**Product:** a vented 2U centre-mount shelf for 19-inch two-post racks

**Who needs it**
Installers in small communications rooms. Modems, monitors, small towers and battery units have no rack ears and need somewhere to stand.

**Must fit**
- Posts 76.2 mm deep, 450 mm apart, with hole columns 465.1 mm apart and EIA-310 hole spacing.
- Posts with 9.5 mm square holes and posts tapped 12-24. Supply everything needed for either.
- Panel face 482.6 mm wide and at most 88.1 mm high.

**Targets**
- Carry 45 kg spread evenly, for years, and spring back when emptied.
- Stay inside its own two rack spaces when loaded.
- Take equipment bases up to 390 mm wide and 480 mm deep.
- Reach no more than 260 mm beyond the posts, front or back, to keep the aisles clear.
- Cables run along the insides of the posts and out at the back. From the posts' front faces backwards, the sides must be no higher than 20 mm.
- A raised edge of at least 7 mm on all four sides, so that equipment cannot slide off.
- At least 100 cm² of vent opening under the equipment.
- Shelf no heavier than 4 kg, so that one person can hold it while starting the screws.
- Fitted with a cross-head driver, without moving the equipment above or below.

**Environment**
Dry indoor rooms up to 40 °C. No rust, and no sharp free corners where hands go.

**Volume and cost**
- 5,000 a year.
- Factory cost under €15 with fixings. Dedicated tooling under €5,000.

**Maker**
A general metal-products firm. It cuts, forms, machines, joins and finishes metal in house or nearby, and buys fasteners, mouldings and castings from the usual trade suppliers.

The designer's answer:

## What the load does to a shelf held near its middle

The brief asks for 45 kg spread evenly, which I take as 445 N. "Front" is the side where the screws go in, and heights are from the shelf's underside.

Three things must carry this load:

- the deck, which spans from side to side
- the sides, which cantilever forwards and backwards from the posts
- the ears, which pass everything to four screws

## Where the ears stand

A 480 mm equipment base needs a little more depth than that. Two 260 mm overhangs and a 76.2 mm post allow 596 mm at most. I choose 546.1 mm.

With the ear faces at mid-depth the load would balance on them, but the front would project 273 mm, over the limit. I centre the tray on the posts instead, which puts the ear faces 38.1 mm forward of mid-depth. Each end then projects 235 mm.

The price is a small tilting moment: 445 N × 38.1 mm = 17 N m, or 8.5 N m an ear. Screws in the top and bottom ear holes, 44.45 mm apart, resist it with about 190 N of pull at the lower ones. Shear is about 111 N a screw.

## One folded sheet, or a tray with brackets

| Option | Result |
|---|---|
| Tray with two separate ear brackets | Rear sides could use the full 20 mm, but it adds two pieces and their joints. Loses on cost. |
| One sheet, 2 mm thick | 3.16 kg × 2/1.5 = 4.2 kg. Over the mass limit. |
| One sheet, 1.5 mm, mild steel | Yields near 200 MPa; the side lips see about 218 MPa with all the load behind the ears. |
| **One sheet, 1.5 mm, S355** | 3.16 kg, no joints, 355 MPa yield. Chosen. |

The ears fold outward from the upright front walls. Their metal comes from the space just behind those walls, where the brief wants low sides anyway.

The front walls are 77.9 mm high at the ear, where their moment is greatest. They run level to 36 mm from the ear face, then slope down to 11 mm at the front end. The rear has only low lips.

## The lip beside the ear

This is the critical section. The lip leaves the tall wall about 319 mm from the rear end.

- Load: 445 N / 546.1 mm = 0.815 N/mm.
- Moment: 0.815 × 319² / 2 = 41.5 N m, or about 21 N m a side.
- A 19 mm lip, with half the deck as its flange, has a section modulus of about 167 mm³. Stress is about 124 MPa, or about 218 MPa with all 445 N behind the ear faces.
- A 14 mm lip has about 91 mm³. The same two stresses are about 230 MPa, which sideways bending may raise to 325 MPa at the lip edge, and about 400 MPa, which is past yield.

Four holes in the ear leave room for this lip. The lowest has its bottom edge at 23.85 mm. Below it come 2.85 mm of metal and a 2 mm slit that parts the ear from the lip. The two lowest standard hole positions lie below the ear and are given up.

The lip holds 19 mm for 30 mm, then falls to 11 mm at the rear end, where the moment vanishes. The slit ends in a 6 mm round eye, because a square end would concentrate stress at this section.

## A deck that breathes and still spans

The deck has 48 slots of 40 × 6 mm, in four columns of twelve. Each opens 232 mm², so together they open 111 cm².

The rows stand 42 mm apart and take up 11 × 42 + 6 = 468 mm, so a centred base 480 mm deep has every slot under it. Rows 44.7 mm apart would leave eight slots outside the base and only 93 cm² under it.

They run left to right, along the span. A cut through one column then loses 12 × 6 = 72 mm of the 546 mm depth. Turned through 90°, the same column would lose 480 mm.

As a simple strip the deck carries 445 × 444 / 8 = 24.7 N m, which gives about 139 MPa through the slots.

End lips 10 mm high stiffen the free edges and stop equipment sliding off. They stop short of the sides, so the corners stay open and drain during coating. The mouths of these corner notches are rounded to 2 mm, because hands hold the shelf there.

## Meeting the rack

The tray is 444 mm wide and clears each post by 3 mm. Its underside stands 10.5 mm above the bottom of its two spaces. At 45 kg I estimate about 6 mm of deck sag, and the shelf can slip 1 mm on the 12-24 screws or 2.5 mm on M6, whose cage nuts can slide. A tray only 0.5 mm up would sag into the space below.

The ears carry the four remaining standard hole positions. Their holes are 7.5 mm, which leaves an M6 screw 0.75 mm a side for bend errors and coating.

The fixings are all catalogue parts. M6 screws with cage nuts suit square holes, and 12-24 screws suit tapped posts. One nylon cup washer takes either head and protects the coating. Its 12.5 mm diameter clears the ear bend by 2 mm.

## Making 5,000 a year without a die

A die set for a blank of about 594 × 560 mm would far exceed the tooling limit. A turret punch and a press brake need only standard tools. Eight blanks come from a 2500 × 1250 mm sheet.

| Piece | Material | Process | What it asks of the shape |
|---|---|---|---|
| Shelf | S355, 1.5 mm | Turret punch, six brake bends, black powder coat | One 2.25 mm inside radius; lips over 8.25 mm for a 12 mm V-die; reliefs where bends end; webs no thinner than the sheet |
| Screws M6 × 16 and 12-24 × 5/8 in, four each | Blackened steel | Bought | Standard threads |
| Cup washers, four | Nylon PA6 | Bought | 6.4 mm bore passes both screws |
| M6 cage nuts, four | Blackened steel | Bought | Standard 9.5 mm square hole |

## Order of work

1. Punch and deburr the blank.
2. Bend the ears while the blank is flat.
3. Bend up the sides, which swings the ears into place.
4. Bend the end lips with a punch that fits between the sides.
5. Gauge the hole columns, coat, and pack with the fixings.

In the rack, the installer clips in cage nuts if needed and passes the low rear end between the posts until the ears touch. Two screws with washers then go into each ear.

## Check against the brief

| Target | Verdict |
|---|---|
| Post opening and hole columns | Met as drawn: 444 mm tray in 450 mm, columns 465.1 mm apart. Trial bends must keep the columns within the 1.5 mm of play on M6 |
| Both post types | Met: fixings for each are supplied |
| Panel 482.6 × 88.1 mm at most | Met: 482.6 × 77.9 mm on the bare shelf, and 78.3 mm high over the top washers |
| 45 kg, springs back | To be tested. Root stress is about 124 MPa at 45 kg; sideways bending adds to this at the lip edge |
| Stays in its two spaces | Not shown. About 6 mm of sag at 45 kg and 2.5 mm of slip would make 8.5 mm, with 10.5 mm available, but a simple strip would sag about 16 mm. What the lips save must be worked out. The top washers are open too |
| Base 390 × 480 mm | Met: flat area 436 × 538 mm |
| Reach 260 mm | Met: 235 mm each way |
| Rear sides 20 mm | Met: 19 mm at most |
| Raised edge 7 mm | Met along all four edges: 8.5 mm above the deck at the ends, at least 9.5 mm at the sides. Only the rounded lip ends and the narrow open corners are lower |
| Vents 100 cm² under the equipment | Met: all 48 slots lie under a centred base 480 mm deep and open 111 cm² |
| Mass 4 kg | Met: 3.16 kg |
| Fitting with a cross-head driver | To be tested |
| Rust and sharp corners | Corners met: the mouths of the deck's notches, the ears' outer corners and the upper corners of lips and side ends have 2 mm radii. Rust is to be tested; all steel is coated or blackened |
| Cost and tooling | Not costed; quotes for both are needed before release. One blank, no joints, standard tools and catalogue fixings serve both |

The weak spots of this model:

- **Sag.** The space kept free for it under the deck is lost to the equipment above. Sheet of 3 mm would weigh 6.3 kg, and a welded rib would add a piece and a joint.
- **Uneven loading.** With all 445 N spread over the deck behind the ear faces, the lip root reaches about 218 MPa. Sideways bending comes on top and may still leave the lip edge with some set. Equipment must be centred on the posts.
- **The slit's eye.** Its rim probably yields locally on first loading. Any lasting set or cracking over years of use must be worked out, and the eye enlarged if need be.
- **Height.** The top washers are only 0.1 mm inside the 2U boundary. Play in their bores, 0.2 mm on M6 and 0.45 mm on 12-24, can carry them over it, so they need a smaller outside diameter. Sliding cage nuts can lift them further, and must be held down while the screws are tightened.
- **Driver room.** The screws stand 10.5 mm from the front walls, so a thick handle needs a long, slim bit. The kit has none: one must be added, or the front walls lowered.
- **Earthing.** The coating covers everything and there is no earth stud. The buyer must be asked whether one is needed.
- **Nylon washers.** They can relax. The screw shanks then stop the ears from slipping further, but not from tilting under the 190 N pull. Steel washers must replace them unless a long test at 40 °C shows that they stay tight.

## To do next

Sideways bending of the 19 mm lips must be worked out, both for an even 45 kg and with all of it behind the ears. So must the deck's sag at an even 45 kg. Both hold up the shelf's release.

design.py (build123d, millimetres) builds the pieces and their assembly, and ends with product, the parts list, where each made piece names the folder of its shop programs. Its other words: bodies: what moves as one, the first standing still; order: each copy with the way it comes from, and how far; stands: false if it is held, hung or bolted down; mounted: what a wall, door or bench holds; beside: lies by the product; carries: the load of its use; yearly: how many are made in a year; spec: the ratings, loads, sizes and flows of such a product; tools: tool points with their payload.

FILE: design.py
"""2U centre-mount vented shelf for a two-post 19-inch rack, with its fixing kit."""
from math import atan2, degrees

from build123d import *


# Sheet
STEEL = "structural steel S355"  # cold-rolled; mild steel would yield in the side lips with all the load behind the ears
T = 1.5
BEND_R = 1.5 * T  # inside radius of all six bends, the least for this steel
SETBACK = BEND_R + T
CORNER_R = 2

# Rack face: EIA-310, 19 inch, 2U
U = 44.45
WIDTH, HEIGHT = 482.6, 77.9
HOLE_SPAN, HOLE_D = 465.1, 7.5
U_HOLES = (6.35, 22.225, 38.1)
U_GAP = 10.5  # free space under the tray, for its sag and slip
HOLE_ZS = [n * U + z - U_GAP for n in range(2) for z in U_HOLES][2:]  # the two lowest lie under the ear
POST_DEPTH = 76.2

# Tray
TRAY_W, DEPTH = 444, 546.1  # passes the 450 between the posts
SIDE_H = 11  # both ends of each side
LIP_L, LIP_H = 427, 10  # end lips
RELIEF_W = 2.5  # notch at each end of an end lip
RELIEF_L = SETBACK + RELIEF_W / 2
EAR_Y = POST_DEPTH / 2  # the face that bears on the posts: the tray is centred on them
WALL_Y = EAR_Y + SETBACK
PEAK_Y = EAR_Y + 36  # the wall's level top ends here

# Root of each side lip, where the long overhang bends it most
ROOT_H, ROOT_L = 19, 30  # the lip rises to this level stretch, to spring back from the rated load
EAR_SLIT = 2  # parts the ear from the lip; narrow, to leave the lip its height
EAR_Z = ROOT_H + EAR_SLIT
EYE_D, EYE_Y = 6, WALL_Y + 4  # the slit's round end, widened to ease the notch
ROOT_Y = EYE_Y - ROOT_L

# Vents
SLOT_L, SLOT_W = 40, 6
SLOT_PITCH, SLOT_COUNT = (88, 42), (4, 12)  # all under a base 480 deep

# Fixing kit: shank, length, head diameter, head height
M6 = (6, 16, 10.5, 3.9)  # JIS B1111 pan head
UNC12 = (5.49, 15.9, 10.8, 3.8)  # ASME B18.6.3 pan head, 12-24 x 5/8
CROSS_W, CROSS_L, CROSS_DEPTH = 1, 6, 2.5
WASHER_D, WASHER_H, WASHER_BORE = 12.5, 3, 6.4
CUP_D, CUP_DEPTH = 11, 1.5  # takes either screw head
NUT_W, NUT_H = 10.5, 4.5  # square nut inside the cage
CAGE_L, CAGE_H, CAGE_T = 12.5, 6, 0.5
SQUARE_HOLE, POST_T = 9.5, 2  # EIA-310 square hole that the cage's wings hook into
WING_W, WING_FLARE, WING_ANGLE = 5, 2.5, 45
KIT_COUNT = 4
M6_AT, UNC12_AT, WASHER_AT, CAGE_AT = (306, 192), (250, 190), (275, 225), (270, 258)
SCREW_PITCH, WASHER_PITCH, CAGE_PITCH = 14, 15.5, 18


def bend_section():
    """A quarter ring about the bend's axis, in the first quadrant."""
    with BuildSketch() as section:
        Circle(SETBACK)
        Circle(BEND_R, mode=Mode.SUBTRACT)
        Rectangle(SETBACK, SETBACK, align=Align.MIN, mode=Mode.INTERSECT)
    return section.sketch


def make_shelf():
    side, end = TRAY_W / 2, DEPTH / 2
    with BuildPart() as shelf:
        # Right side: bend, low lip and tapered wall
        with BuildSketch(Plane((side - SETBACK, 0, SETBACK), x_dir=(1, 0, 0), z_dir=(0, 1, 0))):
            add(bend_section())
        extrude(amount=end, both=True)
        with BuildSketch(Plane.YZ.offset(side)) as wall:
            Polygon((-end, SETBACK), (end, SETBACK), (end, SIDE_H), (PEAK_Y, HEIGHT), (WALL_Y, HEIGHT),
                    (WALL_Y, EAR_Z), (EYE_Y, EAR_Z), (EYE_Y, ROOT_H), (ROOT_Y, ROOT_H), (-end, SIDE_H), align=None)
            tips = [group.sort_by(Axis.Y)[-1] for group in wall.vertices().group_by(Axis.X)]
            fillet([tips[0], tips[-1]], CORNER_R)
            with Locations((EYE_Y, ROOT_H + EYE_D / 2)):
                Circle(EYE_D / 2, mode=Mode.SUBTRACT)
        extrude(amount=-T)

        # Right ear, folded outward from the wall
        with BuildSketch(Plane((side + BEND_R, WALL_Y, EAR_Z), x_dir=(-1, 0, 0), z_dir=(0, 0, 1))):
            add(bend_section())
        extrude(amount=HEIGHT - EAR_Z)
        with BuildSketch(Plane.XZ.offset(-EAR_Y)) as ear:
            with Locations((side + BEND_R, EAR_Z)):
                Rectangle(WIDTH / 2 - side - BEND_R, HEIGHT - EAR_Z, align=Align.MIN)
            fillet(ear.vertices().group_by(Axis.X)[-1], CORNER_R)
            with Locations([(HOLE_SPAN / 2, z) for z in HOLE_ZS]):
                Circle(HOLE_D / 2, mode=Mode.SUBTRACT)
        extrude(amount=-T)
        mirror(about=Plane.YZ)

        # End lips
        for way in (-1, 1):
            axis = Plane((0, way * (end - SETBACK), SETBACK), x_dir=(0, way, 0), z_dir=(-way, 0, 0))
            with BuildSketch(axis):
                add(bend_section())
            extrude(amount=LIP_L / 2, both=True)
            with BuildSketch(Plane.XZ.offset(way * (end - T / 2))) as lip:
                with Locations((0, SETBACK)):
                    Rectangle(LIP_L, LIP_H - SETBACK, align=(Align.CENTER, Align.MIN))
                fillet(lip.vertices().group_by(Axis.Y)[-1], CORNER_R)
            extrude(amount=T / 2, both=True)

        # Deck, with its corner reliefs and vents
        with BuildSketch() as deck:
            Rectangle(TRAY_W - 2 * SETBACK, DEPTH)
            with GridLocations(0, DEPTH, 1, 2):
                Rectangle(LIP_L, 2 * SETBACK, mode=Mode.SUBTRACT)
            with GridLocations(LIP_L + RELIEF_W, DEPTH, 2, 2):
                SlotOverall(2 * RELIEF_L, RELIEF_W, rotation=90, mode=Mode.SUBTRACT)
            rows = deck.vertices().group_by(Axis.Y)
            mouths = [corner for row in (rows[0], rows[-1]) for corner in row.sort_by(Axis.X)[1:-1]]
            fillet(mouths, CORNER_R)
            with GridLocations(*SLOT_PITCH, *SLOT_COUNT):
                SlotOverall(SLOT_L, SLOT_W, mode=Mode.SUBTRACT)
        extrude(amount=T)
    return shelf.part


def make_screw(d, length, head_d, head_h):
    with BuildPart() as screw:
        Cylinder(head_d / 2, head_h, align=(Align.CENTER, Align.CENTER, Align.MIN))
        fillet(screw.edges().sort_by(Axis.Z)[-1], head_h / 2)
        Cylinder(d / 2, length, align=(Align.CENTER, Align.CENTER, Align.MAX))
        chamfer(screw.edges().sort_by(Axis.Z)[0], d / 10)
        with BuildSketch(Plane.XY.offset(head_h)):
            Rectangle(CROSS_L, CROSS_W)
            Rectangle(CROSS_W, CROSS_L)
        extrude(amount=-CROSS_DEPTH, mode=Mode.SUBTRACT)
    return screw.part


def make_cup_washer():
    with BuildPart() as washer:
        with BuildSketch():
            Circle(WASHER_D / 2)
        extrude(amount=WASHER_H)
        with Locations((0, 0, WASHER_H)):
            CounterBoreHole(WASHER_BORE / 2, CUP_D / 2, CUP_DEPTH)
    return washer.part


def make_cage_nut():
    wing_x = SQUARE_HOLE / 2 - CAGE_T
    with BuildPart() as cage_nut:
        # Cage: a strip folded round the nut
        with BuildSketch(Plane.XZ):
            with Locations((0, CAGE_H / 2)):
                RectangleRounded(CAGE_L, CAGE_H, 2 * CAGE_T)
                RectangleRounded(CAGE_L - 2 * CAGE_T, CAGE_H - 2 * CAGE_T, CAGE_T, mode=Mode.SUBTRACT)
            with Locations((0, CAGE_H)):
                Rectangle(2 * wing_x, 2 * CAGE_T, mode=Mode.SUBTRACT)
        extrude(amount=NUT_W / 2, both=True)
        # Spring wings, flared to hook over the post's sheet
        with BuildSketch(Plane.XZ):
            with BuildLine():
                neck = Line((wing_x + CAGE_T, CAGE_H), (wing_x + CAGE_T, CAGE_H + POST_T))
                PolarLine(neck @ 1, WING_FLARE, WING_ANGLE)
                offset(amount=CAGE_T, side=Side.LEFT)
            make_face()
            mirror(about=Plane.YZ)
        extrude(amount=WING_W / 2, both=True)
        with BuildSketch(Plane.XY.offset(CAGE_T)):
            Rectangle(NUT_W, NUT_W)
        extrude(amount=NUT_H)
        Hole(M6[0] / 2)
    return cage_nut.part


def kit_row(start, pitch):
    return [Pos(start[0] + n * pitch, start[1]) for n in range(KIT_COUNT)]


def lying(d, length, head_d, head_h):
    lean = degrees(atan2((head_d - d) / 2, length - d / 10))
    return Rot(90 - lean, 0, 0) * Pos(0, head_d / 2, 0)


if __name__ == "__main__":
    m6_screw, unc_screw = make_screw(*M6), make_screw(*UNC12)
    cup_washer, cage_nut = make_cup_washer(), make_cage_nut()
    assembly = Compound(children=[
        Location() * make_shelf(),  # Shelf-1
        *[place * lying(*M6) * m6_screw for place in kit_row(M6_AT, SCREW_PITCH)],  # Screw M6
        *[place * lying(*UNC12) * unc_screw for place in kit_row(UNC12_AT, SCREW_PITCH)],  # Screw 12-24 UNC
        *[place * cup_washer for place in kit_row(WASHER_AT, WASHER_PITCH)],  # Cup washer
        *[place * cage_nut for place in kit_row(CAGE_AT, CAGE_PITCH)],  # Cage nut
    ])

RATED_KG, RATED_NEWTONS = 45, 445  # 100 lb
KIT = [f"{name}-{n + 1}" for name in ("Screw M6", "Screw 12-24 UNC", "Cup washer", "Cage nut")
       for n in range(KIT_COUNT)]

product = {
    "name": "2U centre-mount vented rack shelf",
    "yearly": 5000,
    "pieces": {
        "Shelf": {"folder": "shelf", "material": STEEL, "finish": "black paint"},  # powder coat
        "Screw M6": {
            "bought": "pan-head rack screw M6 x 16", "material": "steel", "finish": "blackened steel",
            "threads": [{"male": True, "d": M6[0], "pitch": 1, "from": [0, 0, 0], "to": [0, 0, -M6[1]]}]},
        "Screw 12-24 UNC": {
            "bought": "pan-head rack screw 12-24 x 5/8 in", "material": "steel", "finish": "blackened steel",
            "threads": [{"male": True, "d": UNC12[0], "pitch": 25.4 / 24, "from": [0, 0, 0], "to": [0, 0, -UNC12[1]]}]},
        "Cup washer": {"bought": "nylon cup washer M6", "material": "PA6", "finish": "black plastic"},
        "Cage nut": {
            "bought": "cage nut M6 for 9.5 square holes", "material": "steel", "finish": "blackened steel",
            "threads": [{"male": False, "d": M6[0], "pitch": 1, "from": [0, 0, CAGE_T], "to": [0, 0, CAGE_T + NUT_H]}]},
    },
    "bodies": {"shelf": ["Shelf-1"]},
    "order": [{"put": ["Shelf-1"]}, {"put": KIT, "from": [0, 0, 1], "travel": 20}],
    "stands": False,
    "mounted": ["Shelf-1"],  # only its ears are held, by a screw in the top and bottom hole of each
    "beside": KIT,  # loose until the shelf goes into a rack
    # The rating is for an even load: the flat deck then sags about 6 and springs back
    "carries": [{"on": ["Shelf-1"], "newtons": RATED_NEWTONS}],
    "spec": {
        "size": [WIDTH, DEPTH, HEIGHT],
        "grams": 3160,
        "rated_kg": RATED_KG,
        "mates": [["Shelf-1", "rack 19 2U"]],
        # Tapped posts take the 12-24 screws in place of the M6, and neither kind is captive
        "swap": {"pull": [0, 1, 0], "grip": "Shelf-1", "tools": True, "undo": KIT[:KIT_COUNT]},
    },
}
